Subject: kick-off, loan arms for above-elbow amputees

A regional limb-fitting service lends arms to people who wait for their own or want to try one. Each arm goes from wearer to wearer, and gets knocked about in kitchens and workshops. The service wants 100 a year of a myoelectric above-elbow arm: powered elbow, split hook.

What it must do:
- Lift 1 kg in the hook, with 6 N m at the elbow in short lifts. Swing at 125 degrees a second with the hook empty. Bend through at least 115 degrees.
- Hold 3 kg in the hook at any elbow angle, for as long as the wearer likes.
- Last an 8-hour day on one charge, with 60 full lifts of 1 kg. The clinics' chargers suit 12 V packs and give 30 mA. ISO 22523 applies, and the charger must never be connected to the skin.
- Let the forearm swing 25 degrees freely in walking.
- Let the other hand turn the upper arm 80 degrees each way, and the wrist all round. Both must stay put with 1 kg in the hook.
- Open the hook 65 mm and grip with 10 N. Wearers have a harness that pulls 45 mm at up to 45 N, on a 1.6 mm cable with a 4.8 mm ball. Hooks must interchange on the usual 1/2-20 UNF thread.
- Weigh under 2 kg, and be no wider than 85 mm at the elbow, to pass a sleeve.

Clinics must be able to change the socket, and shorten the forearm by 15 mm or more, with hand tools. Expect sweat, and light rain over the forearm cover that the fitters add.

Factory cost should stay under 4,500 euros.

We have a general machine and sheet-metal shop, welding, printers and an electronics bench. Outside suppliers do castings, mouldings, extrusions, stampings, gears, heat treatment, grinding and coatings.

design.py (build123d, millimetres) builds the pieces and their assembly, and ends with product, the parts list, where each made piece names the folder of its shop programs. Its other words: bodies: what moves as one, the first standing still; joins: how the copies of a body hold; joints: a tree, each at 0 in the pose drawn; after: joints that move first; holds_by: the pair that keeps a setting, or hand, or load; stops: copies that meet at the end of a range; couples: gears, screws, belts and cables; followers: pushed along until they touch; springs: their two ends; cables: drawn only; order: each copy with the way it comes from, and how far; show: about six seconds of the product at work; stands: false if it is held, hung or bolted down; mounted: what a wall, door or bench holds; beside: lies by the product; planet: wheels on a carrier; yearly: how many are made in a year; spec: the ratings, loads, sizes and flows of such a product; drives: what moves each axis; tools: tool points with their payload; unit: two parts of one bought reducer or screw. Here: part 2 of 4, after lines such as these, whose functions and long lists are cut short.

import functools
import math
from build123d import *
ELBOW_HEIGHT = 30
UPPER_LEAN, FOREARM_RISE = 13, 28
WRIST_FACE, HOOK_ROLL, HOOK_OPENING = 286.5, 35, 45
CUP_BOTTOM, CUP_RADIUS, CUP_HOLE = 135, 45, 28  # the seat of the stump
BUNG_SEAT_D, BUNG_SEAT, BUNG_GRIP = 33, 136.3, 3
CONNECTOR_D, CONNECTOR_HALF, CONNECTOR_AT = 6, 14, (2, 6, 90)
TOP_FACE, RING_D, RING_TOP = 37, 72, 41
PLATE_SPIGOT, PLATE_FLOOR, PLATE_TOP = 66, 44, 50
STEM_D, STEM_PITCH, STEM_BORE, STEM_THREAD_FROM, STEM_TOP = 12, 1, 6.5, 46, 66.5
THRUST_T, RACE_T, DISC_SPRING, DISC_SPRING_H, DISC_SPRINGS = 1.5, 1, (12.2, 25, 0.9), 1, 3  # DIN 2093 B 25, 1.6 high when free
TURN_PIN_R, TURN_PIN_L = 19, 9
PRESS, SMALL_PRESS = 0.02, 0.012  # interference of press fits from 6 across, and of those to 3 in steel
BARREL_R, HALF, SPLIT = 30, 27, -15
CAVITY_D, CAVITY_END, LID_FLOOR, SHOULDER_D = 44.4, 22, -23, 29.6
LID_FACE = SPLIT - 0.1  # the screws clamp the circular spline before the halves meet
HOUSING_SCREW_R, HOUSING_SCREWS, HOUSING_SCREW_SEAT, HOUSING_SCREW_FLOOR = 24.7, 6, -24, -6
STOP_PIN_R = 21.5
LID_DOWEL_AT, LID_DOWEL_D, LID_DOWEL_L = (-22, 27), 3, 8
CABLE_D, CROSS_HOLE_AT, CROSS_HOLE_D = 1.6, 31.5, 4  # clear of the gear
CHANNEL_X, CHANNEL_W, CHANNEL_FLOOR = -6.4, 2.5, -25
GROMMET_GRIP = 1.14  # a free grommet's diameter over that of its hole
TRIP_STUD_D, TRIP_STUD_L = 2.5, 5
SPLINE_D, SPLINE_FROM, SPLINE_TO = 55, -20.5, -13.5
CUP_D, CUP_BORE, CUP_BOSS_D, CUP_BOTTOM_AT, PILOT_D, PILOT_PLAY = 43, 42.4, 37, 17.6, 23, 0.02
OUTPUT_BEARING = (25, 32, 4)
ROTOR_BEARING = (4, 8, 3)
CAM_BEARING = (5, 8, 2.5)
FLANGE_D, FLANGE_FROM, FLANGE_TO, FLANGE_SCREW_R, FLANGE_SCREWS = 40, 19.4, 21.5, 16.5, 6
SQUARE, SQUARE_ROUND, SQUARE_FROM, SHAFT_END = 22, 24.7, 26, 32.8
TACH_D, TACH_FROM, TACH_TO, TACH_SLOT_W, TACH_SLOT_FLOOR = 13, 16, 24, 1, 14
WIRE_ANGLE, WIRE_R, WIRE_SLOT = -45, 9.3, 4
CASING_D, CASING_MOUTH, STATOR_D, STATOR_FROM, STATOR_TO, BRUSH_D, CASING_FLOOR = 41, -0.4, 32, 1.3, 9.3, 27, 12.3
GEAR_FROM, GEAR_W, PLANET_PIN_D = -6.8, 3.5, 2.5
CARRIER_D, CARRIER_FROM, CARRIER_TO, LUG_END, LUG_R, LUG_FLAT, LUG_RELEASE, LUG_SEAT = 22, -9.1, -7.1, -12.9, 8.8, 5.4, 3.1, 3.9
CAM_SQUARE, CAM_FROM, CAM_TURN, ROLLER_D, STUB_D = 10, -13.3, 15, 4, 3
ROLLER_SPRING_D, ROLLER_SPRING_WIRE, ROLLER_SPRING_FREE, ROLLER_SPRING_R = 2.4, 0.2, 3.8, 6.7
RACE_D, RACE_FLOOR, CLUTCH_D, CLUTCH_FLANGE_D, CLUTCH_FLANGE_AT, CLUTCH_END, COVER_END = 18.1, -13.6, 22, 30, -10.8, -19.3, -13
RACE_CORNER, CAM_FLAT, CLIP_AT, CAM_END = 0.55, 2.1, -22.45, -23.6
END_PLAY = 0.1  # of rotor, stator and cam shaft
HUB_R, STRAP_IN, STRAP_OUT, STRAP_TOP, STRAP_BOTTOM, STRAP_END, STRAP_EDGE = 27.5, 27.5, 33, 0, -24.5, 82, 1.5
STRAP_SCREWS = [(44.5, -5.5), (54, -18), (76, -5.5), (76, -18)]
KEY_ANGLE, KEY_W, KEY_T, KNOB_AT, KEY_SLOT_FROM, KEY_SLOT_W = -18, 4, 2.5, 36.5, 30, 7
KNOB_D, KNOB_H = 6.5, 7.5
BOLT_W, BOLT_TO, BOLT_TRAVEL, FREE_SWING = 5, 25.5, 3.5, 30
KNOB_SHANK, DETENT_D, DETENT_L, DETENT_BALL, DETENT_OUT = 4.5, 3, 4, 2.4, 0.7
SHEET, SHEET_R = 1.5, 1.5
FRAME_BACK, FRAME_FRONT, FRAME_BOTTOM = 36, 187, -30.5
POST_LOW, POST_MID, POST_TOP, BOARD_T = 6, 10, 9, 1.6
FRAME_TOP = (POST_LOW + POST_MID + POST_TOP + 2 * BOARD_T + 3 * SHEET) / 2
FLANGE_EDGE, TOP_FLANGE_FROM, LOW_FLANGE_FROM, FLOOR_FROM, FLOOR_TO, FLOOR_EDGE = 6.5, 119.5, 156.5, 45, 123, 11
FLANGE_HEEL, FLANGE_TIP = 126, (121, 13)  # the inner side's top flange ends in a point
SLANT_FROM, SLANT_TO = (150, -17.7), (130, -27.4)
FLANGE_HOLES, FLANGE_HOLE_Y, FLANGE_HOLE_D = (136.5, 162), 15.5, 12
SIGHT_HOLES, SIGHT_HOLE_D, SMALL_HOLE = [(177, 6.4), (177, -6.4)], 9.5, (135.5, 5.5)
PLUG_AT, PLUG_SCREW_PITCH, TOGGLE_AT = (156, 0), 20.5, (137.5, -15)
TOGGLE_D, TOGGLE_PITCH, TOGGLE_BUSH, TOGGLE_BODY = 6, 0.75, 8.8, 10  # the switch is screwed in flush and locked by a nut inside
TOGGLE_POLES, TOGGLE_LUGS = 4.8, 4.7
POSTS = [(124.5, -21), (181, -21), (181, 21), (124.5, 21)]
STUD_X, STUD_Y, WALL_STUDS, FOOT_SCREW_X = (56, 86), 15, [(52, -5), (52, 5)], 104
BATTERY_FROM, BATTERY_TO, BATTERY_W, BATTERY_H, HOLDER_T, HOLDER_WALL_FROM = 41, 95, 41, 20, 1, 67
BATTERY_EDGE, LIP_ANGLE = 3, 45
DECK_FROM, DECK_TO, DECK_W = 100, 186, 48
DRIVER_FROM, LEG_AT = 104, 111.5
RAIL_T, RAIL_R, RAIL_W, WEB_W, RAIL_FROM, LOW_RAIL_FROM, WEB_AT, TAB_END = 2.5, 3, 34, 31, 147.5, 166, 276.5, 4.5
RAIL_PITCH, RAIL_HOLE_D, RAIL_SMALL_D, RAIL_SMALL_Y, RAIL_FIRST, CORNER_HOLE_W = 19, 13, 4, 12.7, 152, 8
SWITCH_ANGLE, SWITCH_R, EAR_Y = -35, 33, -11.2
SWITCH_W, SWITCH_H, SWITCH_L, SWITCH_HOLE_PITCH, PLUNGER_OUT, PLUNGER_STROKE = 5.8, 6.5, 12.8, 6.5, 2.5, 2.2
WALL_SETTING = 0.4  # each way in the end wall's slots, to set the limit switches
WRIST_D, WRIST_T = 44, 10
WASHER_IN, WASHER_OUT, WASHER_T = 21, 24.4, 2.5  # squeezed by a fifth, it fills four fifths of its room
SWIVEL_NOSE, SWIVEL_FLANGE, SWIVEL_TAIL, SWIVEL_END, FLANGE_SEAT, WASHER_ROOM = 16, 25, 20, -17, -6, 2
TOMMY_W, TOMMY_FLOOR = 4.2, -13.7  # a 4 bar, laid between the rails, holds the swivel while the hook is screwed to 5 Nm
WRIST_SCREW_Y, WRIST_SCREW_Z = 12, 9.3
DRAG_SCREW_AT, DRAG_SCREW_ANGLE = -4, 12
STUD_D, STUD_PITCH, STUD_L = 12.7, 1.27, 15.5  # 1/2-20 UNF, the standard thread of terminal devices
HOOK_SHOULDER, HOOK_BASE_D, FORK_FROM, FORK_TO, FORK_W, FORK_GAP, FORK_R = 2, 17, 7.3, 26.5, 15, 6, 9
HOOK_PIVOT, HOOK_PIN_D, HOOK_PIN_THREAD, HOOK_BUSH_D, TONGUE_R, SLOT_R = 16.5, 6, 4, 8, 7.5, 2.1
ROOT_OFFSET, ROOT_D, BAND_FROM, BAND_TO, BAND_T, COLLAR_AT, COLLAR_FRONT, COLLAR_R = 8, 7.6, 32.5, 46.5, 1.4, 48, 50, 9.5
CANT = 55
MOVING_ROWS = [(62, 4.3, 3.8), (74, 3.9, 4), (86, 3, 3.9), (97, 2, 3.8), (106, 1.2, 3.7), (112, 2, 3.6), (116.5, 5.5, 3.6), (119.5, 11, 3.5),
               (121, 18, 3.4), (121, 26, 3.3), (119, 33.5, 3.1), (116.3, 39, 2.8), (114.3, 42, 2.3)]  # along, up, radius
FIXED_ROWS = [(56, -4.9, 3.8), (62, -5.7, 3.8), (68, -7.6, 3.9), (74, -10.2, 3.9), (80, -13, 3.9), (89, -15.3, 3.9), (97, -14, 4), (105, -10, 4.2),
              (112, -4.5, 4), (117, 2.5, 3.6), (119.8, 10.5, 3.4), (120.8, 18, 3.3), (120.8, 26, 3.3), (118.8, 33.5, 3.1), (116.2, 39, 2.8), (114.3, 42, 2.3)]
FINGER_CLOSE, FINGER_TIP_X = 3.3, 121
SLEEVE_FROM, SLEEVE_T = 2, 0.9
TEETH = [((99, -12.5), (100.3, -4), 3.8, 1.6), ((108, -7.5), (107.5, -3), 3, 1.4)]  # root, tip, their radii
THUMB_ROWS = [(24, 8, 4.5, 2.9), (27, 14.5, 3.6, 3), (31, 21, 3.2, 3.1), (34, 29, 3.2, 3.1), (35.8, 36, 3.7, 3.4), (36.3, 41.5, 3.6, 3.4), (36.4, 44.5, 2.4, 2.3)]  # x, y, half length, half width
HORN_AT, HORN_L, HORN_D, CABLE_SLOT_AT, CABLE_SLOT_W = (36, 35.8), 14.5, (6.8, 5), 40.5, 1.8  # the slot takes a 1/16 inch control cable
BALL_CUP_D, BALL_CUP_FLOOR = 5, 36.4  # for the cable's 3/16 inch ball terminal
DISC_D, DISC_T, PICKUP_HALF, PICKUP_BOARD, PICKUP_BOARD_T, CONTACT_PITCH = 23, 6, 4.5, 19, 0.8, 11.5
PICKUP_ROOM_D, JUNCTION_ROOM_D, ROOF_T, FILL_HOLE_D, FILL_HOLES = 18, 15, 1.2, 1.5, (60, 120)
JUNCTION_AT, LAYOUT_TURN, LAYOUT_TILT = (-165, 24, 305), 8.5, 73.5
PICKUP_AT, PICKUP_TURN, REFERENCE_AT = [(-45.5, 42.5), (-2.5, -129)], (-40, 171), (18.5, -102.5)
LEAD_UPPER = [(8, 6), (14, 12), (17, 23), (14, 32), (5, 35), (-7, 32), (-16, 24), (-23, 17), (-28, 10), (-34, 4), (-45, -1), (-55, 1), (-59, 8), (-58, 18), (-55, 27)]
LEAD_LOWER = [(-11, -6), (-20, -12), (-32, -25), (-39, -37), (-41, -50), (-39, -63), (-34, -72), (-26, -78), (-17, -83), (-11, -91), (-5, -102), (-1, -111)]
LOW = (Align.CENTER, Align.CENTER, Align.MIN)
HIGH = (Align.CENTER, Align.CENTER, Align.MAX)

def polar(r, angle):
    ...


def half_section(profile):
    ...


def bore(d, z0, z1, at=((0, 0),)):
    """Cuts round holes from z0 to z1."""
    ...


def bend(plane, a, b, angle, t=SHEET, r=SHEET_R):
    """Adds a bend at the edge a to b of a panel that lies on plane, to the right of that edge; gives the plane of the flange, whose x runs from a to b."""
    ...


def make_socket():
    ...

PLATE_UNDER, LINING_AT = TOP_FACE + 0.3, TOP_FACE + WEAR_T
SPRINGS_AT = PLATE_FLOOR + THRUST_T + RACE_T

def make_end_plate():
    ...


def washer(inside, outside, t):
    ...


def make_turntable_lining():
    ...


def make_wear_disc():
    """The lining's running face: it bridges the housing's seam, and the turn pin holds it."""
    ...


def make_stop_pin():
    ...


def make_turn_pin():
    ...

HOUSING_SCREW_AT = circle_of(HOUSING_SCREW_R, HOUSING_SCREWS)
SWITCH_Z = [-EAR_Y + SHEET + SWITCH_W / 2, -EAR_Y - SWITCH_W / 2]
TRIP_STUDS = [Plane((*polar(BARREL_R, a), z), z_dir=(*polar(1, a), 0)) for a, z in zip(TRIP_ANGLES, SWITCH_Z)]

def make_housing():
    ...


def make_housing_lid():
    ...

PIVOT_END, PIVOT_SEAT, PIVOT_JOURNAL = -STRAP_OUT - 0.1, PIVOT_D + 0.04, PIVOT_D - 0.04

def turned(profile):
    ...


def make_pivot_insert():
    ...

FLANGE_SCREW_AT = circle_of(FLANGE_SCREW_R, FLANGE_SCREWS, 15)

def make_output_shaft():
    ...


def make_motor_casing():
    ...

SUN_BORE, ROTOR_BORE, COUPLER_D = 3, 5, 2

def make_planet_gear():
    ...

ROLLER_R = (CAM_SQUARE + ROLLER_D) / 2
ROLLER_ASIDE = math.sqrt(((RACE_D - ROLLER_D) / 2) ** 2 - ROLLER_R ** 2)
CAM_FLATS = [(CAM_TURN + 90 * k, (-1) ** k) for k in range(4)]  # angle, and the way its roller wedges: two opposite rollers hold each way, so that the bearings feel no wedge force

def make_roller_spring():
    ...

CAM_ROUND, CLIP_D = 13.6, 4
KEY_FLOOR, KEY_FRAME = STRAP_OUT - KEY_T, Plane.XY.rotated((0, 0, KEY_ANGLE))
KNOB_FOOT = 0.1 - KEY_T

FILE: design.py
def make_latch_bolt(stock=0.0):
    """Pushed in, it locks the forearm to the drive; drawn back, the forearm swings free from where the drive stands."""
    with BuildPart() as part:
        with BuildSketch() as sketch:
            with Locations((SQUARE / 2, 0)):
                Rectangle(BOLT_TO - SQUARE / 2, BOLT_W - 0.05 + 2 * stock, align=(Align.MIN, Align.CENTER))
                chamfer(sketch.vertices().group_by(Axis.X)[0], 0.5 + stock)
                Rectangle(KNOB_AT - SQUARE / 2, KEY_W - 0.1, align=(Align.MIN, Align.CENTER))
            with Locations((KNOB_AT, 0)):
                Circle(KNOB_D / 2)
                Circle(KNOB_SHANK / 2, mode=Mode.SUBTRACT)
        extrude(amount=KEY_T)
    return part.part


KNOB_ROOF = KNOB_FOOT + DETENT_L + 1
LATCH_KNOB = [(DETENT_D, KNOB_FOOT), (KNOB_SHANK + PRESS, KNOB_FOOT, 0.3), (KNOB_SHANK + PRESS, 0), (KNOB_D, 0, 0.2), (KNOB_D, KNOB_H - KEY_T, 0.5), (0, KNOB_H - KEY_T), (0, KNOB_ROOF),
              (DETENT_D - 0.2, KNOB_ROOF), (DETENT_D - 0.2, KNOB_FOOT + DETENT_L + 0.3), (DETENT_D, KNOB_FOOT + DETENT_L)]


def make_latch_knob():
    return turned(LATCH_KNOB)


# ================================================================ forearm frame
BEND_ROOM = SHEET + SHEET_R
FLANGE_ROOT = STRAP_IN - BEND_ROOM
TOP_SCREWS = [(RAIL_FIRST + RAIL_PITCH * k, y) for k in (0, 1) for y in (-RAIL_SMALL_Y, RAIL_SMALL_Y)]
LOW_NUTS = [(RAIL_FIRST + RAIL_PITCH * k, y) for k in (0.5, 1, 1.5) for y in (-RAIL_SMALL_Y, RAIL_SMALL_Y)]
LOW_SCREWS = LOW_NUTS[2:]
FLOOR_STUDS = [(x, y) for x in STUD_X for y in (-STUD_Y, STUD_Y)]
FOOT_SCREWS = [(FOOT_SCREW_X, y) for y in (-STUD_Y, STUD_Y)]
PLUG_SCREWS = [(PLUG_AT[0] + k * PLUG_SCREW_PITCH / 2, PLUG_AT[1]) for k in (-1, 1)]


def frame_side(posts, top_from, tip=()):
    """A side plate with its four flanges, as it lies on the outer side."""
    top, low, floor = FRAME_TOP - BEND_ROOM, BEND_ROOM - FRAME_TOP, FRAME_BOTTOM + BEND_ROOM
    web = Plane.XY.offset(STRAP_IN - SHEET)
    inward = lambda points, x0, way: [((x - x0) * way, FLANGE_ROOT - y) for x, y in points if y > 0]
    with BuildPart() as part:
        with BuildSketch(web):
            with BuildLine():
                Polyline((FLOOR_TO, floor), (FLOOR_FROM, floor), (FRAME_BACK, floor + 2), (FRAME_BACK, -1), (top_from, top), (FRAME_FRONT, top), (FRAME_FRONT, low), (LOW_FLANGE_FROM, low))
                RadiusArc((LOW_FLANGE_FROM, low), (SLANT_FROM[0] + 1, SLANT_FROM[1] + 2), -3.1)
                Polyline((SLANT_FROM[0] + 1, SLANT_FROM[1] + 2), SLANT_FROM, SLANT_TO)
                RadiusArc(SLANT_TO, (FLOOR_TO, floor), -4)
            make_face()
            with Locations(*STRAP_SCREWS):
                Circle(2.25, mode=Mode.SUBTRACT)
        extrude(amount=SHEET, dir=(0, 0, 1))
        wide, long = FLANGE_ROOT - FLANGE_EDGE, FRAME_FRONT - top_from
        with BuildSketch(bend(web, (top_from, top), (FRAME_FRONT, top), -90)):
            Polygon((0, 0), (long, 0), (long, wide), (FLANGE_HEEL - top_from, wide), *inward(tip, top_from, 1), align=None)
            for d, points in ((FLANGE_HOLE_D, [(x, FLANGE_HOLE_Y) for x in FLANGE_HOLES]), (4.2, TOP_SCREWS), (2.9, posts)):
                with Locations(*inward(points, top_from, 1)):
                    Circle(d / 2, mode=Mode.SUBTRACT)
        extrude(amount=SHEET)
        with BuildSketch(bend(web, (FRAME_FRONT, low), (LOW_FLANGE_FROM, low), -90)):
            Rectangle(FRAME_FRONT - LOW_FLANGE_FROM, wide, align=Align.MIN)
            for d, points in ((3.4, LOW_NUTS), (2.9, POSTS[2:3])):
                with Locations(*inward(points, FRAME_FRONT, -1)):
                    Circle(d / 2, mode=Mode.SUBTRACT)
        extrude(amount=SHEET)
        with BuildSketch(bend(web, SLANT_FROM, SLANT_TO, -90)):
            Rectangle(math.dist(SLANT_FROM, SLANT_TO), 6, align=Align.MIN)
        extrude(amount=SHEET)
        with BuildSketch(bend(web, (FLOOR_TO, floor), (FLOOR_FROM, floor), -90)):
            Rectangle(FLOOR_TO - FLOOR_FROM, FLANGE_ROOT - FLOOR_EDGE, align=Align.MIN)
            with Locations(*inward(FLOOR_STUDS + FOOT_SCREWS, FLOOR_TO, -1)):
                Circle(1.7, mode=Mode.SUBTRACT)
        extrude(amount=SHEET)
    return part.part


def make_outer_side():
    with BuildPart() as part:
        add(frame_side(POSTS[2:], TOP_FLANGE_FROM))
        with BuildSketch(Plane.XY.offset(STRAP_IN)):
            for d, points in ((SIGHT_HOLE_D, SIGHT_HOLES), (4, [SMALL_HOLE]), (TOGGLE_D, [TOGGLE_AT]), (2.2, PLUG_SCREWS)):
                with Locations(*points):
                    Circle(d / 2)
            with Locations(PLUG_AT):
                RectangleRounded(14.6, 7.6, 2)
        extrude(amount=-SHEET, mode=Mode.SUBTRACT)
    return part.part


def make_inner_side():
    with BuildPart() as part:
        add(frame_side(POSTS[2:3], FLANGE_HEEL, [FLANGE_TIP]).mirror(Plane.XY))
    return part.part


FLOOR_AT = FRAME_BOTTOM + SHEET
DECK_AT = SHEET - FRAME_TOP
DRIVER_AT = DECK_AT + SHEET + POST_LOW
AMPLIFIER_AT = DRIVER_AT + BOARD_T + POST_MID


def make_board_plate():
    deck, back, half, heel = Plane.XY.offset(DECK_AT), LEG_AT + BEND_ROOM, DECK_W / 2, LEG_AT - SHEET_R
    with BuildPart() as part:
        with BuildSketch(deck):
            with Locations((back, 0)):
                Rectangle(DECK_TO - back, DECK_W, align=(Align.MIN, Align.CENTER))
            with Locations((TOGGLE_AT[0], -half)):
                RectangleRounded(16, 54, 3, mode=Mode.SUBTRACT)
            for d, points in ((2.9, POSTS), (4.2, LOW_NUTS)):
                with Locations(*points):
                    Circle(d / 2, mode=Mode.SUBTRACT)
        extrude(amount=SHEET)
        leg, high = bend(deck, (back, -half), (back, half), -90), DECK_AT + SHEET - FLOOR_AT - 2 * BEND_ROOM
        with BuildSketch(leg):
            Rectangle(DECK_W, high, align=Align.MIN)
        extrude(amount=SHEET)
        with BuildSketch(bend(leg, (0, high), (DECK_W, high), 90)):
            Rectangle(DECK_W, heel - FOOT_SCREW_X + 5, align=Align.MIN)
            with Locations(*[(y + half, heel - x) for x, y in FOOT_SCREWS]):
                Circle(2.1, mode=Mode.SUBTRACT)
        extrude(amount=SHEET)
    return part.part


def make_battery_holder():
    """A U whose lips press on the battery's round edges; the battery slides in from the back, and the end wall shuts it in."""
    floor, half, front = Plane.XY.offset(FLOOR_AT), BATTERY_W / 2 + 0.1 - HOLDER_T, BATTERY_TO + 0.1 - HOLDER_T
    x0, x1, back, tab = HOLDER_WALL_FROM, BATTERY_TO - 4, BATTERY_FROM + 6, 10
    lip = math.radians(LIP_ANGLE)
    corner = BATTERY_H - BATTERY_EDGE + (BATTERY_EDGE - (BATTERY_EDGE + 0.1) * math.cos(lip)) / math.sin(lip)
    long, high = x1 - x0, corner - HOLDER_T * (1 + math.tan(lip / 2))
    with BuildPart() as part:
        with BuildSketch(floor):
            Polygon((back, 1 - half), (x0 - 1, 1 - half), (x0, -half), (x1, -half), (x1, -tab), (front, -tab), (front, tab), (x1, tab), (x1, half), (x0, half), (x0 - 1, half - 1), (back, half - 1), align=None)
            with Locations(*FLOOR_STUDS, *WALL_STUDS):
                Circle(1.5, mode=Mode.SUBTRACT)
        extrude(amount=HOLDER_T)
        for a, b in (((x0, half), (x1, half)), ((x1, -half), (x0, -half))):
            wall = bend(floor, a, b, 90, HOLDER_T, HOLDER_T)
            with BuildSketch(wall):
                Rectangle(long, high, align=Align.MIN)
            extrude(amount=HOLDER_T)
            with BuildSketch(bend(wall, (0, high), (long, high), LIP_ANGLE, HOLDER_T, HOLDER_T)):
                Rectangle(long, 3.6, align=Align.MIN)
            extrude(amount=HOLDER_T)
        with BuildSketch(bend(floor, (front, tab), (front, -tab), 90, HOLDER_T, HOLDER_T)):
            Rectangle(2 * tab, 8, align=Align.MIN)
        extrude(amount=HOLDER_T)
    return part.part


SWITCH_HOLES = [tuple(Vector(SWITCH_R + SWITCH_H - 1.5, k * SWITCH_HOLE_PITCH / 2).rotate(Axis.Z, SWITCH_ANGLE))[:2] for k in (-1, 1)]


def make_end_wall():
    """Stops the battery at the back, and carries the two limit switches on an ear."""
    foot, back, left, right = Plane.XY.offset(FRAME_BOTTOM), BATTERY_FROM - WALL_SETTING + SHEET_R, EAR_Y + SHEET_R, FLOOR_EDGE - 1.5
    root, high, ear_from = FRAME_BOTTOM + BEND_ROOM, 14, 1.5
    with BuildPart() as part:
        with BuildSketch(foot):
            with Locations((back, left)):
                Rectangle(WALL_STUDS[0][0] + 5 - back, right - left, align=Align.MIN)
            with Locations(*WALL_STUDS):
                SlotCenterToCenter(2 * WALL_SETTING, 3.4, mode=Mode.SUBTRACT)
        extrude(amount=SHEET)
        wall = bend(foot, (back, left), (back, right), 90)
        with BuildSketch(wall):
            Rectangle(right - left, high, align=Align.MIN)
        extrude(amount=SHEET)
        ear = bend(wall, (0, ear_from), (0, high), -90)
        holes = [(z - root - ear_from, back - BEND_ROOM - SHEET_R - x) for x, z in SWITCH_HOLES]
        with BuildSketch(ear):
            Polygon((0, 0), (high - ear_from, 0), (high - ear_from, holes[1][1] + 2), (1, holes[0][1] + 3.5), (-1.4, holes[0][1] + 2.5), (-1.4, holes[0][1] - 3), align=None)
            with Locations(*holes):
                Circle(1.1, mode=Mode.SUBTRACT)
        extrude(amount=SHEET)
    return part.part


def bare_board(back):
    with BuildSketch() as sketch:
        with Locations(((back + DECK_TO) / 2, 0)):
            RectangleRounded(DECK_TO - back, DECK_W + 1, 1)
        with Locations(*POSTS):
            Circle(1.35, mode=Mode.SUBTRACT)
    return sketch.sketch


def make_driver_board():
    with BuildPart() as part:
        extrude(bare_board(DRIVER_FROM), BOARD_T)
        bore(3, 0, BOARD_T, [(pin_x(name) - 4.3, PLUGS[name][0] + y) for name, y in (("Motor plug", 0), ("Switch plug", -2.35), ("Switch plug", 2.35))])  # pegs of the Micro-Fit headers
        bore(1.9, 0, BOARD_T, [(pin_x("Battery plug"), pin_y("Battery plug", net)) for net in PLUGS["Battery plug"][-1]])  # pins of the XT30 header
    return part.part


def make_amplifier_board():
    with BuildPart() as part:
        extrude(bare_board(DECK_FROM), BOARD_T)
    return part.part


WRIST_SCREWS = [(i * WRIST_SCREW_Y, k * WRIST_SCREW_Z) for i in (-1, 1) for k in (-1, 1)]


def rail_tab(way):
    """The plane of the tab that the wrist disc is screwed to; way is 1 for the upper rail."""
    return Plane((WEB_AT, 0, 0), (0, -way, 0), (-1, 0, 0))


def rail(way, back, rows, large):
    """The forearm is a pitch shorter with the screws in the next holes, and shorter still with the rails sawn off."""
    room = RAIL_T + RAIL_R
    half, root, middle, side = FRAME_TOP + RAIL_T - room, WEB_AT - room, WEB_W / 2, (RAIL_W - WEB_W) / 2
    with BuildPart() as part:
        with BuildSketch(rail_tab(way)):
            with Locations((0, TAB_END)):
                Rectangle(WEB_W, half - TAB_END, align=(Align.CENTER, Align.MIN))
            fillet(vertices().group_by(Axis.Y)[0], 1)
            Circle(SWIVEL_TAIL / 2 + 0.2, mode=Mode.SUBTRACT)
            with Locations(*WRIST_SCREWS):
                Circle(1.45, mode=Mode.SUBTRACT)
        extrude(amount=RAIL_T)
        with BuildSketch(bend(rail_tab(way), (-middle, half), (middle, half), 90, RAIL_T, RAIL_R)):
            Polygon((0, 0), (WEB_W, 0), (WEB_W, 1), (WEB_W + side, 1.5), (WEB_W + side, root - back), (-side, root - back), (-side, 1.5), (0, 1), align=None)
            with Locations(*[(middle + y, root - RAIL_FIRST - RAIL_PITCH * k) for k in rows for y in (-RAIL_SMALL_Y, RAIL_SMALL_Y)]):
                Circle(RAIL_SMALL_D / 2, mode=Mode.SUBTRACT)
            with Locations(*[(middle, root - RAIL_FIRST - RAIL_PITCH * k) for k in large]):
                Circle(RAIL_HOLE_D / 2, mode=Mode.SUBTRACT)
            with Locations((middle, -3)):
                Circle(math.hypot(3, CORNER_HOLE_W / 2), mode=Mode.SUBTRACT)
        extrude(amount=RAIL_T)
        with Locations((root + room, 0, way * (half + room))):
            Box(2 * room, CORNER_HOLE_W, 2 * room, mode=Mode.SUBTRACT)
    return part.part


def make_upper_rail():
    return rail(1, RAIL_FROM, range(7), [k + 0.5 for k in range(6)])


def make_lower_rail():
    return rail(-1, LOW_RAIL_FROM, [1, *(k + 0.5 for k in range(1, 6))], range(2, 6))


# ================================================================ wrist
WRIST_DISC = [(SWIVEL_NOSE, 0, 0.3), (WRIST_D - 4, 0), (WRIST_D - 1.2, -0.6), (WRIST_D, -2), (WRIST_D, -WRIST_T, 0.4), (SWIVEL_FLANGE + 0.4, -WRIST_T, 0.3), (SWIVEL_FLANGE + 0.4, FLANGE_SEAT), (SWIVEL_NOSE, FLANGE_SEAT, 0.3)]
DRAG_SCREW = Plane((*polar(WRIST_D / 2, 90 + DRAG_SCREW_ANGLE), DRAG_SCREW_AT), z_dir=(*polar(1, 90 + DRAG_SCREW_ANGLE), 0))


def make_wrist_disc():
    with BuildPart() as part:
        revolve(half_section(WRIST_DISC), Axis.Z)
        bore(2.5, -WRIST_T, 6 - WRIST_T, WRIST_SCREWS)
        with Locations(DRAG_SCREW):
            bore(3, -WRIST_D / 2, 1)
    return part.part


SWIVEL = [(STUD_D, SWIVEL_END), (SWIVEL_TAIL, SWIVEL_END, 0.5), (SWIVEL_TAIL, WASHER_ROOM - WRIST_T), (SWIVEL_FLANGE, WASHER_ROOM - WRIST_T, 0.2), (SWIVEL_FLANGE, FLANGE_SEAT, 0.2), (SWIVEL_NOSE - 0.06, FLANGE_SEAT),
          (SWIVEL_NOSE - 0.06, 0.2), (STUD_D + 1.8, HOOK_SHOULDER), (STUD_D, HOOK_SHOULDER)]


def make_wrist_swivel():
    with BuildPart() as part:
        revolve(half_section(SWIVEL), Axis.Z)
        with Locations((0, 0, TOMMY_FLOOR)):
            Box(SWIVEL_FLANGE, TOMMY_W, TOMMY_FLOOR - SWIVEL_END, align=HIGH, mode=Mode.SUBTRACT)
    return part.part


def make_wrist_washer():
    return washer(WASHER_IN, WASHER_OUT, WASHER_T)


# ================================================================ split hook
FINGER_PLANE = Plane.XY.rotated((-CANT, 0, 0))
ROOT_ASIDE = ROOT_OFFSET * math.sin(math.radians(CANT))


def finger_plane(side):
    """The plane in which a finger curves: it closes in on the other finger toward the tip."""
    near, far = (FINGER_PLANE.from_local_coords((x, 0, side * z)) for x, z in ((COLLAR_FRONT, ROOT_ASIDE), (FINGER_TIP_X, FINGER_CLOSE + 0.3 * (side < 0))))
    along = (far - near).normalized()
    return Plane(near - along * COLLAR_FRONT, along, along.cross(FINGER_PLANE.y_dir))


def finger_sections(side, rows, thinner=0.0):
    """Round sections square to the finger, and two smaller ones that close its tip."""
    plane, points = finger_plane(side), [Vector(x, y) for x, y, _ in rows]
    ways = [(points[min(k + 1, len(rows) - 1)] - points[max(k - 1, 0)]).normalized() for k in range(len(rows))]
    tip = rows[-1][2] - thinner
    stations = [(p, w, row[2] - thinner) for p, w, row in zip(points, ways, rows)] + [(points[-1] + ways[-1] * tip * a, ways[-1], tip * b) for a, b in ((0.5, 0.8), (0.85, 0.45))]
    return [Wire.make_circle(r, Plane(plane.from_local_coords(p), plane.z_dir, plane.x_dir * w.X + plane.y_dir * w.Y)) for p, w, r in stations]


def root_section(side, x):
    return Wire.make_circle(ROOT_D / 2, Plane((x, side * ROOT_OFFSET, 0), FINGER_PLANE.z_dir, (1, 0, 0)))


def finger_root(side):
    """The round root that the bands grip, and the collar that keeps them there."""
    profile = [(0, BAND_FROM - 5), (ROOT_D - 1.6, BAND_FROM - 5), (ROOT_D, BAND_FROM - 2), (ROOT_D, COLLAR_AT - 1.2), (ROOT_D + 2.4, COLLAR_AT), (2 * COLLAR_R, COLLAR_AT + 0.2, 0.5), (2 * COLLAR_R, COLLAR_FRONT - 0.1, 0.5),
               (ROOT_D + 3, COLLAR_FRONT), (0, COLLAR_FRONT)]
    along = Plane((0, side * ROOT_OFFSET, 0), (0, 1, 0), (1, 0, 0))
    with BuildPart() as part:
        revolve(along * half_section(profile), Axis(along.origin, along.z_dir))
        split(bisect_by=Plane((0, side * 0.6, 0), z_dir=(0, side, 0)))
    return part.part


def sleeve_start():
    """The step at which the sleeve begins stands parallel to y, the way the die opens there."""
    here, ahead = (finger_plane(-1).from_local_coords(row[:2]) for row in FIXED_ROWS[SLEEVE_FROM:SLEEVE_FROM + 2])
    normal = Vector(ahead.X - here.X, 0, ahead.Z - here.Z).normalized()
    return Wire.make_circle(FIXED_ROWS[SLEEVE_FROM][2], Plane(here, FINGER_PLANE.z_dir - normal * normal.dot(FINGER_PLANE.z_dir), normal))


@functools.cache
def sleeve_form():
    plane = finger_plane(-1)
    with BuildPart() as part:
        add(Solid.make_loft([sleeve_start(), *finger_sections(-1, FIXED_ROWS)[SLEEVE_FROM + 1:]]))
        for root, tip, wide, narrow in TEETH:
            root, tip = plane.from_local_coords(root), plane.from_local_coords(tip)
            with Locations(Plane(root, plane.z_dir, tip - root)):
                Cone(wide, narrow, (tip - root).length, align=LOW)
    return part.part


@functools.cache
def fixed_blade():
    """The finger ahead of its collar, thinner where the sleeve covers it."""
    bare = [*finger_sections(-1, FIXED_ROWS)[:SLEEVE_FROM], sleeve_start()]
    core = finger_sections(-1, FIXED_ROWS, SLEEVE_T)[SLEEVE_FROM - 1:]
    return Solid.make_loft([root_section(-1, COLLAR_FRONT - 1), *bare]), Solid.make_loft(core)


HOOK_STUD = [(0, HOOK_SHOULDER - STUD_L), (STUD_D, HOOK_SHOULDER - STUD_L, 0.9), (STUD_D, HOOK_SHOULDER - 3.2), (STUD_D - 1.8, HOOK_SHOULDER - 2.3), (STUD_D - 1.8, HOOK_SHOULDER), (0, HOOK_SHOULDER)]
HOOK_BASE = [(0, HOOK_SHOULDER), (HOOK_BASE_D - 2.4, HOOK_SHOULDER), (HOOK_BASE_D, HOOK_SHOULDER + 2), (HOOK_BASE_D, FORK_FROM + 1), (HOOK_BASE_D - 3, FORK_FROM + 2.5), (0, FORK_FROM + 2.5)]


@functools.cache
def fixed_stock():
    """Base, fork and root of the fixed finger before the slot is cut."""
    with BuildPart() as part:
        with BuildSketch():
            with Locations((HOOK_PIVOT, 0)):
                Circle(FORK_R)
            with Locations((HOOK_SHOULDER + 4, 0)):
                Rectangle(HOOK_PIVOT - HOOK_SHOULDER - 4, 11, align=(Align.MIN, Align.CENTER))
        extrude(amount=FORK_W / 2, both=True)
        fillet(part.edges().filter_by(Plane.XY), 1.2)
        revolve(Plane.YZ * half_section(HOOK_BASE), Axis.X)
        Box(4 * FORK_TO, 4 * FORK_R, FORK_W, mode=Mode.INTERSECT)  # the base's two spanner flats
        add(Solid.make_loft([Wire([Edge.make_ellipse(wide, high, Plane((x, y, 0), (0, 0, 1), (1, 0, 0)))]) for x, y, wide, high in (
            (HOOK_PIVOT, -4.8, 7.1, 4.5), (FORK_TO - 3, -6.4, 7.1, 4.6), (FORK_TO + 2, -7.6, 6.6, 4.5), (BAND_FROM - 0.2, -ROOT_OFFSET, 5.8, 4.3))]))
        add(finger_root(-1))
    return part.part


def fork_slot():
    with BuildSketch() as sketch:
        with Locations(((FORK_FROM + FORK_TO) / 2, 0)):
            RectangleRounded(FORK_TO - FORK_FROM, FORK_GAP, SLOT_R)
    return sketch.sketch


def make_fixed_finger():
    with BuildPart() as part:
        add(fixed_stock())
        add(fixed_blade())
        revolve(Plane.YZ * half_section(HOOK_STUD), Axis.X)
        extrude(Plane.XZ * fork_slot(), 15, both=True, mode=Mode.SUBTRACT)
        bore(HOOK_PIN_D, 0, FORK_W, [(HOOK_PIVOT, 0)])
        bore(HOOK_PIN_THREAD, -FORK_W, 0, [(HOOK_PIVOT, 0)])
    return part.part


def make_finger_sleeve():
    with BuildPart() as part:
        add(sleeve_form())
        add(fixed_blade()[1], mode=Mode.SUBTRACT)
    return part.part


TONGUE_T = FORK_GAP - 0.2


def tongue_outline():
    """Its heel meets the round corners of the fork's slot when the hook is wide open."""
    end = FORK_FROM + SLOT_R - math.sqrt(SLOT_R ** 2 - (SLOT_R - (FORK_GAP - TONGUE_T) / 2) ** 2)
    heel = Vector(end - HOOK_PIVOT, 7).rotate(Axis.Z, -HOOK_OPENING) + Vector(HOOK_PIVOT, 0)
    with BuildSketch() as sketch:
        with Locations((HOOK_PIVOT, 0)):
            Circle(TONGUE_R)
        Polygon((HOOK_PIVOT, 0), (HOOK_PIVOT + 6, 4.8), (BAND_FROM - 2, 5.6), (BAND_FROM - 2, 10.4), (HOOK_PIVOT + 8, 12), tuple(heel)[:2], (HOOK_PIVOT - 5, 5), align=None)
    return sketch.sketch


def cable_slot():
    """Open toward the horn, and flared behind, where the cable swings as the hook opens."""
    x, half = BALL_CUP_FLOOR - 1.6, CABLE_SLOT_W / 2
    with BuildPart() as part:
        with BuildSketch(Plane((0, CABLE_SLOT_AT, -half), (1, 0, 0), (0, 0, 1))):
            Polygon((x + 7, half), (x, half), (x - 4, half + 1.6), (x - 4, -half - 1.6), (x, -half), (x + 7, -half), align=None)
        extrude(amount=5)
    return part.part


@functools.cache
def moving_stock():
    """Tongue, thumb, horn and root of the moving finger."""
    with BuildPart() as part:
        extrude(tongue_outline(), TONGUE_T / 2, both=True)
        add(Solid.make_loft([Wire([Edge.make_ellipse(long, wide, Plane((x, y, 0), (1, 0, 0), (0, 1, 0)))]) for x, y, long, wide in THUMB_ROWS]))
        with Locations((*HORN_AT, 0)):
            Cone(HORN_D[0] / 2, HORN_D[1] / 2, HORN_L, align=LOW)
        fillet(part.edges().sort_by(Axis.Z)[-1], 2)
        add(cable_slot(), mode=Mode.SUBTRACT)
        add(finger_root(1))
    return part.part


@functools.cache
def moving_blade():
    return Solid.make_loft([root_section(1, COLLAR_FRONT - 1), *finger_sections(1, MOVING_ROWS)])


BALL_CUP = Plane((BALL_CUP_FLOOR, CABLE_SLOT_AT, 0), z_dir=(1, 0, 0))
BALL_CUP_POINT = BALL_CUP_D / 2 / math.tan(math.radians(59))


def make_moving_finger():
    with BuildPart() as part:
        add(moving_stock())
        add(moving_blade())
        bore(HOOK_BUSH_D - PRESS, -FORK_W, FORK_W, [(HOOK_PIVOT, 0)])
        revolve(BALL_CUP * half_section([(0, -BALL_CUP_POINT), (BALL_CUP_D, 0), (BALL_CUP_D, 5), (0, 5)]), Axis(BALL_CUP.origin, BALL_CUP.z_dir), mode=Mode.SUBTRACT)
    return part.part


PIN_HEAD_D, PIN_HEAD_H, PIN_SLOT_W, PIN_SLOT_FLOOR = 12, 2, 1.2, 0.8
PIN_RELIEF_D, PIN_RELIEF_W = 3.1, 1.2
PIN_SHOULDER = PIN_RELIEF_W - (FORK_W + FORK_GAP) / 2
HOOK_PIN = [(0, -FORK_W), (HOOK_PIN_THREAD, -FORK_W, 0.45), (HOOK_PIN_THREAD, PIN_SHOULDER - PIN_RELIEF_W), (PIN_RELIEF_D, PIN_SHOULDER - PIN_RELIEF_W), (PIN_RELIEF_D, PIN_SHOULDER), (HOOK_PIN_D - 0.04, PIN_SHOULDER, 0.2),
            (HOOK_PIN_D - 0.04, 0), (PIN_HEAD_D, 0), (PIN_HEAD_D, 0.7),
            (PIN_HEAD_D - 0.8, 1.1), (PIN_HEAD_D - 3, 1.1), (PIN_HEAD_D - 3.6, 1.6), (PIN_HEAD_D - 7, PIN_HEAD_H - 0.1), (0, PIN_HEAD_H)]


def make_hook_pin():
    with BuildPart() as part:
        revolve(half_section(HOOK_PIN), Axis.Z)
        with Locations((0, 0, PIN_SLOT_FLOOR)):
            Box(PIN_HEAD_D + 1, PIN_SLOT_W, 2, align=LOW, mode=Mode.SUBTRACT)
    return part.part


def hook_band(layer):
    """The bands lie one over the other, stretched round both roots."""
    with BuildPart() as part:
        with BuildSketch(Plane.YZ.offset(BAND_FROM)):
            SlotCenterToCenter(2 * ROOT_OFFSET, ROOT_D + 2 * BAND_T * (layer + 1))
            SlotCenterToCenter(2 * ROOT_OFFSET, ROOT_D + 2 * BAND_T * layer, mode=Mode.SUBTRACT)
        extrude(amount=BAND_TO - BAND_FROM)
        fillet([edge for end in part.faces().filter_by(Plane.YZ) for edge in end.outer_wire().edges()], 0.4 + 0.5 * layer)
    return part.part


# ================================================================ electrodes
CONTACTS = [(-CONTACT_PITCH / 2, 0), (CONTACT_PITCH / 2, 0)]
LEAD_DEPTH, PICKUP_LEAD = -3, 2


def resin_disc(t):
    with BuildPart() as part:
        Cylinder(DISC_D / 2, t, align=HIGH)
        fillet(part.edges().group_by(Axis.Z)[-1], 1)
    return part.part


def lead_holes(angles, z, d=CABLE_D + 0.6):
    with Locations(*[Plane((0, 0, z), z_dir=(*polar(1, a), 0)) for a in angles]):
        bore(d, 0, DISC_D)


def make_pickup_face():
    with BuildPart() as part:
        add(resin_disc(PICKUP_HALF))
        bore(2.4, -PICKUP_HALF, 0, CONTACTS)
    return part.part


def make_pickup_back():
    with BuildPart() as part:
        add(resin_disc(PICKUP_HALF))
        bore(PICKUP_ROOM_D, -PICKUP_HALF, -ROOF_T)
        lead_holes([-90], PICKUP_LEAD - PICKUP_HALF)
        lead_holes(FILL_HOLES, -ROOF_T - FILL_HOLE_D / 2 - 0.1, FILL_HOLE_D)
    return part.part


def make_pickup_potting():
    """Poured through one fill hole until it comes out of the other; what runs between the board's parts is left out"""
    with BuildPart() as part:
        with Locations((0, 0, -ROOF_T)):
            Cylinder(PICKUP_ROOM_D / 2, 1, align=HIGH)
        with Locations((0, -PICKUP_ROOM_D / 2, 0)):
            Box(CABLE_D + 0.2, 7, DISC_T, align=HIGH, mode=Mode.SUBTRACT)
    return part.part


def make_pickup_board():
    with BuildPart() as part:
        with BuildSketch():
            RectangleRounded(PICKUP_BOARD, PICKUP_BOARD, 0.5)
            with Locations(*CONTACTS):
                Circle(1.1, mode=Mode.SUBTRACT)
        extrude(amount=PICKUP_BOARD_T)
    return part.part


CONTACT = [(0, -7.5), (2, -7.5, 0.25), (2, 0), (4.6, 0), (4.6, 1), (3.8, 1.7), (2, 2.1), (0, 2.2)]
REFERENCE_CONTACT = [(0, LEAD_DEPTH - 1.5), (4, LEAD_DEPTH - 1.5, 0.4), (4, -1), (9, -1), (9, 0.3), (7, 1), (0, 1.2)]


def make_contact():
    return turned(CONTACT)


def make_reference_contact():
    return turned(REFERENCE_CONTACT)


JUNCTION_LEADS = (10, 37, 209, 228)
REFERENCE_LEAD = 120

def make_junction_disc():
    with BuildPart() as part:
        add(resin_disc(DISC_T))
        bore(JUNCTION_ROOM_D, -DISC_T, -ROOF_T)
        lead_holes(JUNCTION_LEADS, LEAD_DEPTH)
    return part.part


def make_junction_terminal():
    return ring(3, 9, LEAD_DEPTH - 1.2, -ROOF_T)


def make_junction_potting():
    with BuildPart() as part:
        with Locations((0, 0, -DISC_T)):
            Cylinder(JUNCTION_ROOM_D / 2, DISC_T - ROOF_T, align=LOW)
        bore(9, LEAD_DEPTH - 1.2, 0)
        lead_holes(JUNCTION_LEADS, LEAD_DEPTH, CABLE_D)
    return part.part


def make_reference_disc():
    with BuildPart() as part:
        add(resin_disc(DISC_T))
        bore(9.4, -1, 0)
        bore(4.4, LEAD_DEPTH - 1.7, 0)
        lead_holes([REFERENCE_LEAD], LEAD_DEPTH, 1.4)
    return part.part


# ================================================================ bought parts
def screw(d, length, head, socket=0.0, slot=0.0, sunk=0.0):
    """A screw whose head has the given profile, with a hexagon socket or a slot; sunk: how far a countersunk head reaches down."""
    top = head[-1][1]
    with BuildPart() as part:
        revolve(half_section([(0, -length), (d, -length, 0.12 * d), (d, -sunk), *head]), Axis.Z)
        with BuildSketch(Plane.XY.offset(top)):
            if slot:
                Rectangle(3 * d, slot)
            else:
                RegularPolygon(socket / 2, 6, major_radius=False)
        extrude(amount=-0.38 * d, mode=Mode.SUBTRACT)
    return part.part


def dome(across, z, high):
    return [(across * math.cos(a), z + high * math.sin(a)) for a in (0, 0.45, 0.85, 1.2)] + [(0, z + high)]


def cap_screw(d, length):
    return screw(d, length, [(1.8 * d, 0), (1.8 * d, d, 0.2), (0, d)], socket=0.8 * d)


def flat_screw(d, length):
    return screw(d, length, [(2.24 * d, 0), (0, 0)], socket=0.6 * d, sunk=0.62 * d)


def drive_stud(d, length):
    """Its grooves stand proud of d; its smooth head is the cam of a limit switch."""
    return turned([(0, -length), (d + 0.04, -length, 0.3), (d + 0.04, 0), (4.6, 0), (4.6, 0.4), (3.8, 0.95), (2.6, 1.35), (1.2, 1.6), (0, 1.6)])


def pan_screw(d, length, across):
    return screw(d, length, [(across, 0), *dome(across, 0.2 * d, 0.42 * d)], slot=0.25 * d)


def oval_screw(d, length, across, crown):
    return screw(d, length, dome(across, 0, crown), slot=0.25 * d, sunk=(across - d) / 2)


def set_screw(d, length):
    return screw(d, length, [(0, 0)], socket=d / 2)


def hexagon(d, flats, high, stud=0.0, depth=None):
    """A nut or a threaded post."""
    with BuildPart() as part:
        with BuildSketch():
            RegularPolygon(flats / 2, 6, major_radius=False)
        extrude(amount=high)
        revolve(half_section([(0, 0), (flats * 1.17, 0, flats * 0.09), (flats * 1.17, high, flats * 0.09), (0, high)]), Axis.Z, mode=Mode.INTERSECT)
        bore(d, high - (depth or high), high)
        if stud:
            Cylinder(d / 2, stud, align=HIGH)
    return part.part


def make_stem_nut():
    with BuildPart() as part:
        add(hexagon(STEM_D, 18, 10.8))
        revolve(half_section([(STEM_D, 10.8), (16.9, 10.8), (16.9, 14.4, 1.25), (STEM_D, 14.4)]), Axis.Z)
    return part.part


def make_disc_spring():
    inside, outside, t = DISC_SPRING
    return turned([(inside, DISC_SPRING_H - t), (outside, 0), (outside, t), (inside, DISC_SPRING_H)])


def make_stem_grommet():
    free = STEM_BORE * GROMMET_GRIP
    return turned([(CABLE_D, -7), (free, -7, 0.8), (free, 0), (STEM_D - 2, 0), (STEM_D - 2, 1.5, 0.5), (CABLE_D + 2, 2), (CABLE_D, 2)])


def make_lid_grommet():
    """Seals the lid's hole round the cable, and leads it through a trumpet into the channel."""
    free, mouth = CROSS_HOLE_D * GROMMET_GRIP, CHANNEL_FLOOR - LID_FACE
    return turned([(CABLE_D, 0), (free, 0, 0.3), (free, mouth, 0.3), (CROSS_HOLE_D - 0.4, mouth), (CABLE_D + 0.6, mouth + 1.5), (CABLE_D, mouth + 3)])


def make_cup_bung():
    """Its flange lies flush in the stump's seat."""
    under, flange = -BUNG_GRIP, BUNG_SEAT_D - 0.2
    return turned([(0, under - 1.2), (CUP_HOLE + 1.6, under - 1.2, 0.7), (CUP_HOLE + 1.6, under), (CUP_HOLE + 0.2, under), (CUP_HOLE + 0.2, 0), (flange, 0), (flange, 1.8, 0.3), (CUP_HOLE - 8, 0.2), (0, -0.6)])


def connector_half():
    """One half of the in-line connector; it passes the socket's slot and a box spanner."""
    return turned([(0, 0), (CONNECTOR_D, 0, 0.3), (CONNECTOR_D, CONNECTOR_HALF - 5), (CABLE_D + 1.4, CONNECTOR_HALF), (CABLE_D, CONNECTOR_HALF), (CABLE_D, 4), (0, 4)])


def make_tachometer_coupler():
    with BuildPart() as part:
        with Locations((0, 0, TACH_FROM - 4)):
            add(dowel(COUPLER_D - 0.03, TACH_TO - TACH_FROM + 2.9))
        with Locations((0, 0, TACH_SLOT_FLOOR + 0.7)):
            Cylinder(TACH_SLOT_W / 2 - 0.02, ROTOR_BEARING[0] - 0.4, rotation=(0, 90, 0))
    return part.part


def dowel(d, length):
    return turned([(0, 0), (d, 0, d / 10), (d, length, d / 10), (0, length)])


def ring(inside, outside, z0, z1, edge=0.2):
    return turned([(inside, z0, edge), (outside, z0, edge), (outside, z1, edge), (inside, z1, edge)])


def bearing(inside, outside, wide):
    """Inner and outer ring, the outer with its shields."""
    between = inside + (outside - inside) * 0.32
    return ring(inside, between, 0, wide, 0.15), ring(between + 0.3, outside, 0, wide, 0.2)


def block(x0, x1, y0, y1, z0, z1, edge=0.4):
    with BuildPart() as part:
        with Locations((x0, y0, z0)):
            Box(x1 - x0, y1 - y0, z1 - z0, align=Align.MIN)
        fillet(part.edges(), edge)
    return part.part


def make_circular_spline():
    with BuildPart() as part:
        add(ring(CUP_D + 0.2, SPLINE_D - 0.02, SPLINE_FROM, SPLINE_TO, 0.3))
        bore(2.7, SPLINE_FROM, SPLINE_TO, HOUSING_SCREW_AT)
    return part.part


def make_flexspline():
    with BuildPart() as part:
        revolve(half_section([(PILOT_D, CUP_BOTTOM_AT), (CUP_BOSS_D, CUP_BOTTOM_AT), (CUP_BOSS_D, FLANGE_FROM - 0.9), (CUP_BORE, FLANGE_FROM - 0.9, 0.4), (CUP_BORE, SPLINE_FROM), (CUP_D, SPLINE_FROM),
                              (CUP_D, FLANGE_FROM - 0.5, 0.6), (CUP_BOSS_D, FLANGE_FROM - 0.5), (CUP_BOSS_D, FLANGE_FROM), (PILOT_D, FLANGE_FROM)]), Axis.Z)
        bore(2.7, CUP_BOTTOM_AT, FLANGE_FROM, FLANGE_SCREW_AT)
    return part.part


def make_wave_generator():
    back = CLIP_AT + 0.75 + END_PLAY
    with BuildPart() as part:
        revolve(half_section([(0, back), (30, back), (30, SPLINE_FROM), (CUP_BORE - 0.1, SPLINE_FROM, 0.3), (CUP_BORE - 0.1, SPLINE_FROM + 6, 0.3), (26, SPLINE_FROM + 6), (26, CLUTCH_END - 0.4),
                              (6, CLUTCH_END - 0.4), (6, CLUTCH_END), (0, CLUTCH_END)]), Axis.Z)
        with BuildSketch(Plane.XY.offset(back)):
            Circle(CAM_BEARING[0] / 2 + 0.01)
            split(bisect_by=Plane.YZ.offset(CAM_FLAT + 0.02), keep=Keep.BOTTOM)
        extrude(amount=CLUTCH_END - back, mode=Mode.SUBTRACT)
    return part.part


def make_e_clip():
    with BuildPart() as part:
        add(washer(CLIP_D, 9, 0.7))
        with Locations((3, 0, 0)):
            Box(6, 3.3, 0.7, align=LOW, mode=Mode.SUBTRACT)
    return part.part


def make_limit_switch():
    with BuildPart() as part:
        add(block(0, SWITCH_H + 2.4, -SWITCH_L / 2, SWITCH_L / 2, -SWITCH_W / 2, SWITCH_W / 2, 0.3))
        bore(2.1, -SWITCH_W, SWITCH_W, [(SWITCH_H - 1.5, k * SWITCH_HOLE_PITCH / 2) for k in (-1, 1)])
        with Locations(Plane.YZ):
            bore(2.3, 0, PLUNGER_STROKE + 2.2)
    return part.part


def make_toggle_switch():
    with BuildPart() as part:
        add(block(-5.7, 5.7, -6.35, 6.35, -TOGGLE_BUSH - TOGGLE_BODY, -TOGGLE_BUSH))
        Cylinder(TOGGLE_D / 2, TOGGLE_BUSH, align=HIGH)
        bore(4.2, -4.6, 0)
        with Locations((0, 0, -TOGGLE_BUSH - TOGGLE_BODY)), GridLocations(TOGGLE_POLES, TOGGLE_LUGS, 2, 3):
            Box(2, 0.8, 3.5, align=HIGH)
    return part.part


def make_toggle_lever():
    with BuildPart() as part:
        Sphere(2.05)
        revolve(half_section([(0, 0), (1.8, 0), *dome(2.9, 10.5, 1.4)]), Axis.Z)
    return part.part


def make_service_socket():
    with BuildPart() as part:
        with BuildSketch():
            SlotOverall(PLUG_SCREW_PITCH + 5, 5)
            RectangleRounded(17, 9.4, 2)
        extrude(amount=1)
        with BuildSketch() as shell:
            Trapezoid(16.6, 8.4, 78, rotation=180)
            fillet(shell.vertices(), 2)
        extrude(amount=5.5)
        with BuildSketch(Plane.XY.offset(1.5)):
            offset(shell.sketch, -0.9)
        extrude(amount=4, mode=Mode.SUBTRACT)
        with BuildSketch():
            RectangleRounded(14.2, 7.2, 2)
        extrude(amount=-7)
        bore(1, -7, 1.5, SERVICE_PINS)
        bore(2.2, 0, 1, [(k * PLUG_SCREW_PITCH / 2, 0) for k in (-1, 1)])
    return part.part


SERVICE_PINS = [(2.5 * k, 1.2) for k in range(-2, 3)] + [(2.5 * k + 1.25, -1.2) for k in range(-2, 2)]
CHARGE_PINS, DIODE_L = (SERVICE_PINS[2], SERVICE_PINS[4]), 8.7  # plus and minus; the other pins are not wired
HEADER_X, HEADER_Y, HEADER_PITCH, HEADER_WAYS = 104.5, 1.5, 2.5, 6


def make_header_pin():
    with BuildPart() as part:
        with BuildLine(Plane.YZ):
            FilletPolyline((0, 0), (0, 4.2), (4.5, 4.2), radius=1.8)
        with BuildSketch():
            Circle(0.55)
        sweep()
    return part.part


PLUG_X = DECK_FROM
PLUGS = {  # place across the frame, pitch, height, mated length, and the nets of the pins from the outer side inward; no two fit each other's header
    "Motor plug": (-18.5, 3, 7, 17.6, ["OUT_A", "OUT_B"]),
    "Battery plug": (-5, 5, 5.2, 21.5, ["BAT", "RETURN"]),
    "Switch plug": (11.5, 3, 7, 17.6, ["RETURN", "GND", "FUSED", "+12V"]),
    "Tachometer plug": (-20.5, 2, 4.8, 9.6, ["MID", "TACH"]),
    "Limit plug": (-10, 2, 4.8, 9.6, ["CMD", "BEND", "NCMD", "STRETCH"])}
LIMIT_NETS = [("CMD", "BEND"), ("NCMD", "STRETCH")]  # what each limit switch opens, in the order of the trip studs: fully bent, straight
POLE_NETS = [("RETURN", "GND"), ("FUSED", "+12V")]  # what each pole of the power switch closes when it is on


def pin_x(name):
    return PLUG_X + PLUGS[name][3] - 1.35


def pin_y(name, net):
    y, pitch, _, _, nets = PLUGS[name]
    return y + pitch * (nets.index(net) - (len(nets) - 1) / 2)


def plug(name):
    """A side-entry header with its keyed plug; the wires leave at x = 0."""
    _, pitch, high, long, nets = PLUGS[name]
    half = ((len(nets) - 1) * pitch + min(2 * pitch, 6)) / 2
    return block(0, long, -half, half, 0, high)


# ================================================================ where things stand
SIDE = Pos(0, 0, ELBOW_HEIGHT) * Rot(90, 0, 0)
HOUSE, FORE = SIDE * Rot(0, 0, UPPER_LEAN), SIDE * Rot(0, 0, FOREARM_RISE)
UPPER, FRAME = HOUSE * Rot(-90, 0, 0), FORE * Rot(-90, 0, 0)
WRIST = FORE * Plane((WRIST_FACE, 0, 0), (0, 0, -1), (1, 0, 0)).location
HOOK = FORE * Pos(WRIST_FACE, 0, 0) * Rot(HOOK_ROLL, 0, 0)
LAYOUT = Pos(0, 0, ELBOW_HEIGHT) * Pos(JUNCTION_AT) * Rot(0, 0, LAYOUT_TURN) * Rot(LAYOUT_TILT, 0, 0)
OVER = Rot(180, 0, 0)
PICKUP_T = 2 * PICKUP_HALF + PICKUP_BOARD_T
PICKUPS = [LAYOUT * Pos(*PICKUP_AT[0], -PICKUP_T) * Rot(0, 0, PICKUP_TURN[0]) * Rot(0, 180, 0), LAYOUT * Pos(PICKUP_AT[1]) * Rot(0, 0, PICKUP_TURN[1])]
PICKUP_BACKS = [p * Pos(0, 0, -PICKUP_T) * Rot(0, 180, 0) for p in PICKUPS]
SWITCHES = [FORE * Rot(0, 0, SWITCH_ANGLE) * Pos(SWITCH_R, 0, z) for z in SWITCH_Z]
TOGGLE, TOGGLE_THROW, SERVICE = FORE * Pos(*TOGGLE_AT, STRAP_IN), 9, FORE * Pos(*PLUG_AT, STRAP_IN)
DRIVER_TOP, AMPLIFIER_TOP, BATTERY_TOP = DRIVER_AT + BOARD_T, AMPLIFIER_AT + BOARD_T, FLOOR_AT + HOLDER_T + BATTERY_H
LINK_AT = (152, 21)
LATCH, CONNECTOR = FORE * KEY_FRAME.location, UPPER * Plane(CONNECTOR_AT, z_dir=(1, 0, 0)).location
ROLLERS = [FORE * Rot(0, 0, a) * Pos(ROLLER_R, side * ROLLER_ASIDE, CAM_FROM) for a, side in CAM_FLATS]
ROLLER_SPRINGS = [FORE * Rot(0, 0, a) * Plane((ROLLER_SPRING_R, -side * LUG_SEAT, CAM_FROM + ROLLER_D / 2), z_dir=(0, side, 0)).location for a, side in CAM_FLATS]


def spot(place, *point):
    return [round(v, 3) for v in (place * Pos(*point)).position]


def way(place, *direction):
    return [round(v, 5) for v in ((place * Pos(*direction)).position - place.position).normalized()]


if __name__ == "__main__":
    stop_pin, planet_gear, planet_pin, roller, roller_spring = make_stop_pin(), make_planet_gear(), dowel(PLANET_PIN_D, 6), dowel(ROLLER_D, ROLLER_D), make_roller_spring()
    (output_inner, output_outer), (rotor_inner, rotor_outer), (cam_inner, cam_outer) = bearing(*OUTPUT_BEARING), bearing(*ROTOR_BEARING), bearing(*CAM_BEARING)
    strap_nut, stud_nut, small_nut = hexagon(4, 7, 3.2), hexagon(3, 5.5, 2.4), hexagon(2, 4, 1.6)
    low_post, mid_post, top_post = hexagon(2.5, 4.5, POST_LOW), hexagon(2.5, 4.5, POST_MID, 4, 5), hexagon(2.5, 4.5, POST_TOP, 4, 5)
    housing_screw, flange_screw, cover_screw, trip_stud = cap_screw(2.5, 16), flat_screw(2.5, 8), flat_screw(2, 20), drive_stud(TRIP_STUD_D, TRIP_STUD_L)
    strap_screw, side_cap_screw, rail_screw, foot_screw = oval_screw(4, 10, 8.6, 1.3), oval_screw(2.5, 6, 5, 0.3), pan_screw(3, 6, 7), pan_screw(3, 5, 5.6)
    post_screw, short_screw, wrist_screw = pan_screw(2.5, 6, 5), pan_screw(2.5, 4, 5), pan_screw(2.5, 6, 5)
    switch_screw, socket_screw, clinch_nut = pan_screw(2, 16, 4), pan_screw(2, 5, 4), turned([(3, -0.9), (4.2, -0.9), (4.2, 0), (6.3, 0), (6.3, 1.5), (3, 1.5)])
    stud, limit_switch, plunger = turned([(0, 0), (3, 0), (3, 6, 0.36), (0, 6)]), make_limit_switch(), turned([(0, -2), (2.2, -2), *dome(2.2, PLUNGER_OUT - 1, 1)])
    disc_spring, header_pin, service_pin, lead_sleeve = make_disc_spring(), make_header_pin(), turned([(0, -8.5), (1, -8.5), *dome(1, 3, 0.5)]), ring(CABLE_D + 0.3, 2.8, -5, 5, 0.15)
    pickup_face, pickup_back, pickup_board, pickup_potting, contact = make_pickup_face(), make_pickup_back(), make_pickup_board(), make_pickup_potting(), make_contact()
    sleeves = [Plane((Vector(*a, LEAD_DEPTH) + Vector(*b, LEAD_DEPTH)) / 2, z_dir=Vector(b) - Vector(a)).location for a, b in (LEAD_UPPER[7:9], LEAD_LOWER[7:9])]
    assembly = Compound(children=[
        UPPER * make_socket(),  # Socket-1
        UPPER * make_end_plate(),  # End plate-1
        UPPER * Pos(0, 0, LINING_AT) * make_turntable_lining(),  # Turntable lining-1
        UPPER * Pos(0, 0, BUNG_SEAT) * make_cup_bung(),  # Cup bung-1
        CONNECTOR * OVER * connector_half(),  # Lead plug-1
        CONNECTOR * connector_half(),  # Lead socket-1
        UPPER * Pos(0, 0, TOP_FACE) * make_wear_disc(),  # Wear disc-1
        UPPER * Pos(0, 0, PLATE_FLOOR) * washer(STEM_D + 0.2, 24, THRUST_T),  # Thrust washer-1
        UPPER * Pos(0, 0, PLATE_FLOOR + THRUST_T) * washer(STEM_D + 0.1, 26, RACE_T),  # Thrust race-1
        *[UPPER * Pos(0, 0, SPRINGS_AT + DISC_SPRING_H * (k + k % 2)) * Rot(180 * k, 0, 0) * disc_spring for k in range(DISC_SPRINGS)],  # Disc spring
        UPPER * Pos(0, 0, SPRINGS_AT + DISC_SPRINGS * DISC_SPRING_H) * make_stem_nut(),  # Stem nut-1
        UPPER * Pos(0, 0, STEM_TOP) * make_stem_grommet(),  # Stem grommet-1
        HOUSE * Pos(0, CROSS_HOLE_AT, LID_FACE) * make_lid_grommet(),  # Lid grommet-1
        HOUSE * make_housing(),  # Housing-1
        HOUSE * make_housing_lid(),  # Housing lid-1
        *[HOUSE * Pos(*p, HOUSING_SCREW_SEAT) * OVER * housing_screw for p in HOUSING_SCREW_AT],  # Housing screw
        HOUSE * Pos(*LID_DOWEL_AT, SPLIT - LID_DOWEL_L / 2) * dowel(LID_DOWEL_D, LID_DOWEL_L),  # Lid dowel-1
        HOUSE * Pos(0, STOP_PIN_R, HALF) * stop_pin,  # Stop pin-1
        HOUSE * Pos(0, STOP_PIN_R, -HALF) * OVER * stop_pin,  # Stop pin-2
        UPPER * Pos(-TURN_PIN_R, 0, LINING_AT) * make_turn_pin(),  # Turn pin-1
        *[HOUSE * place.location * trip_stud for place in TRIP_STUDS],  # Trip stud
        HOUSE * make_pivot_insert(),  # Pivot insert-1
        HOUSE * Pos(0, 0, PIVOT_END - 1.2) * washer(5.3, 15, 1.2),  # Pivot washer-1
        HOUSE * Pos(0, 0, PIVOT_END - 1.2) * OVER * pan_screw(5, 8, 9.5),  # Pivot screw-1
        HOUSE * make_circular_spline(),  # Circular spline-1
        HOUSE * Pos(0, 0, CAVITY_END) * output_outer,  # Output bearing outer ring-1
        FORE * Pos(0, 0, CAVITY_END) * output_inner,  # Output bearing inner ring-1
        FORE * make_output_shaft(),  # Output shaft-1
        FORE * make_flexspline(),  # Flexspline-1
        *[FORE * Pos(*p, FLANGE_TO) * flange_screw for p in FLANGE_SCREW_AT],  # Flange screw
        FORE * make_motor_casing(),  # Motor casing-1
        FORE * Pos(polar(WIRE_R, WIRE_ANGLE)) * ring(WIRE_SLOT - 0.5, WIRE_SLOT - 0.04, CASING_FLOOR, TACH_FROM, 0.05),  # Wire grommet-1
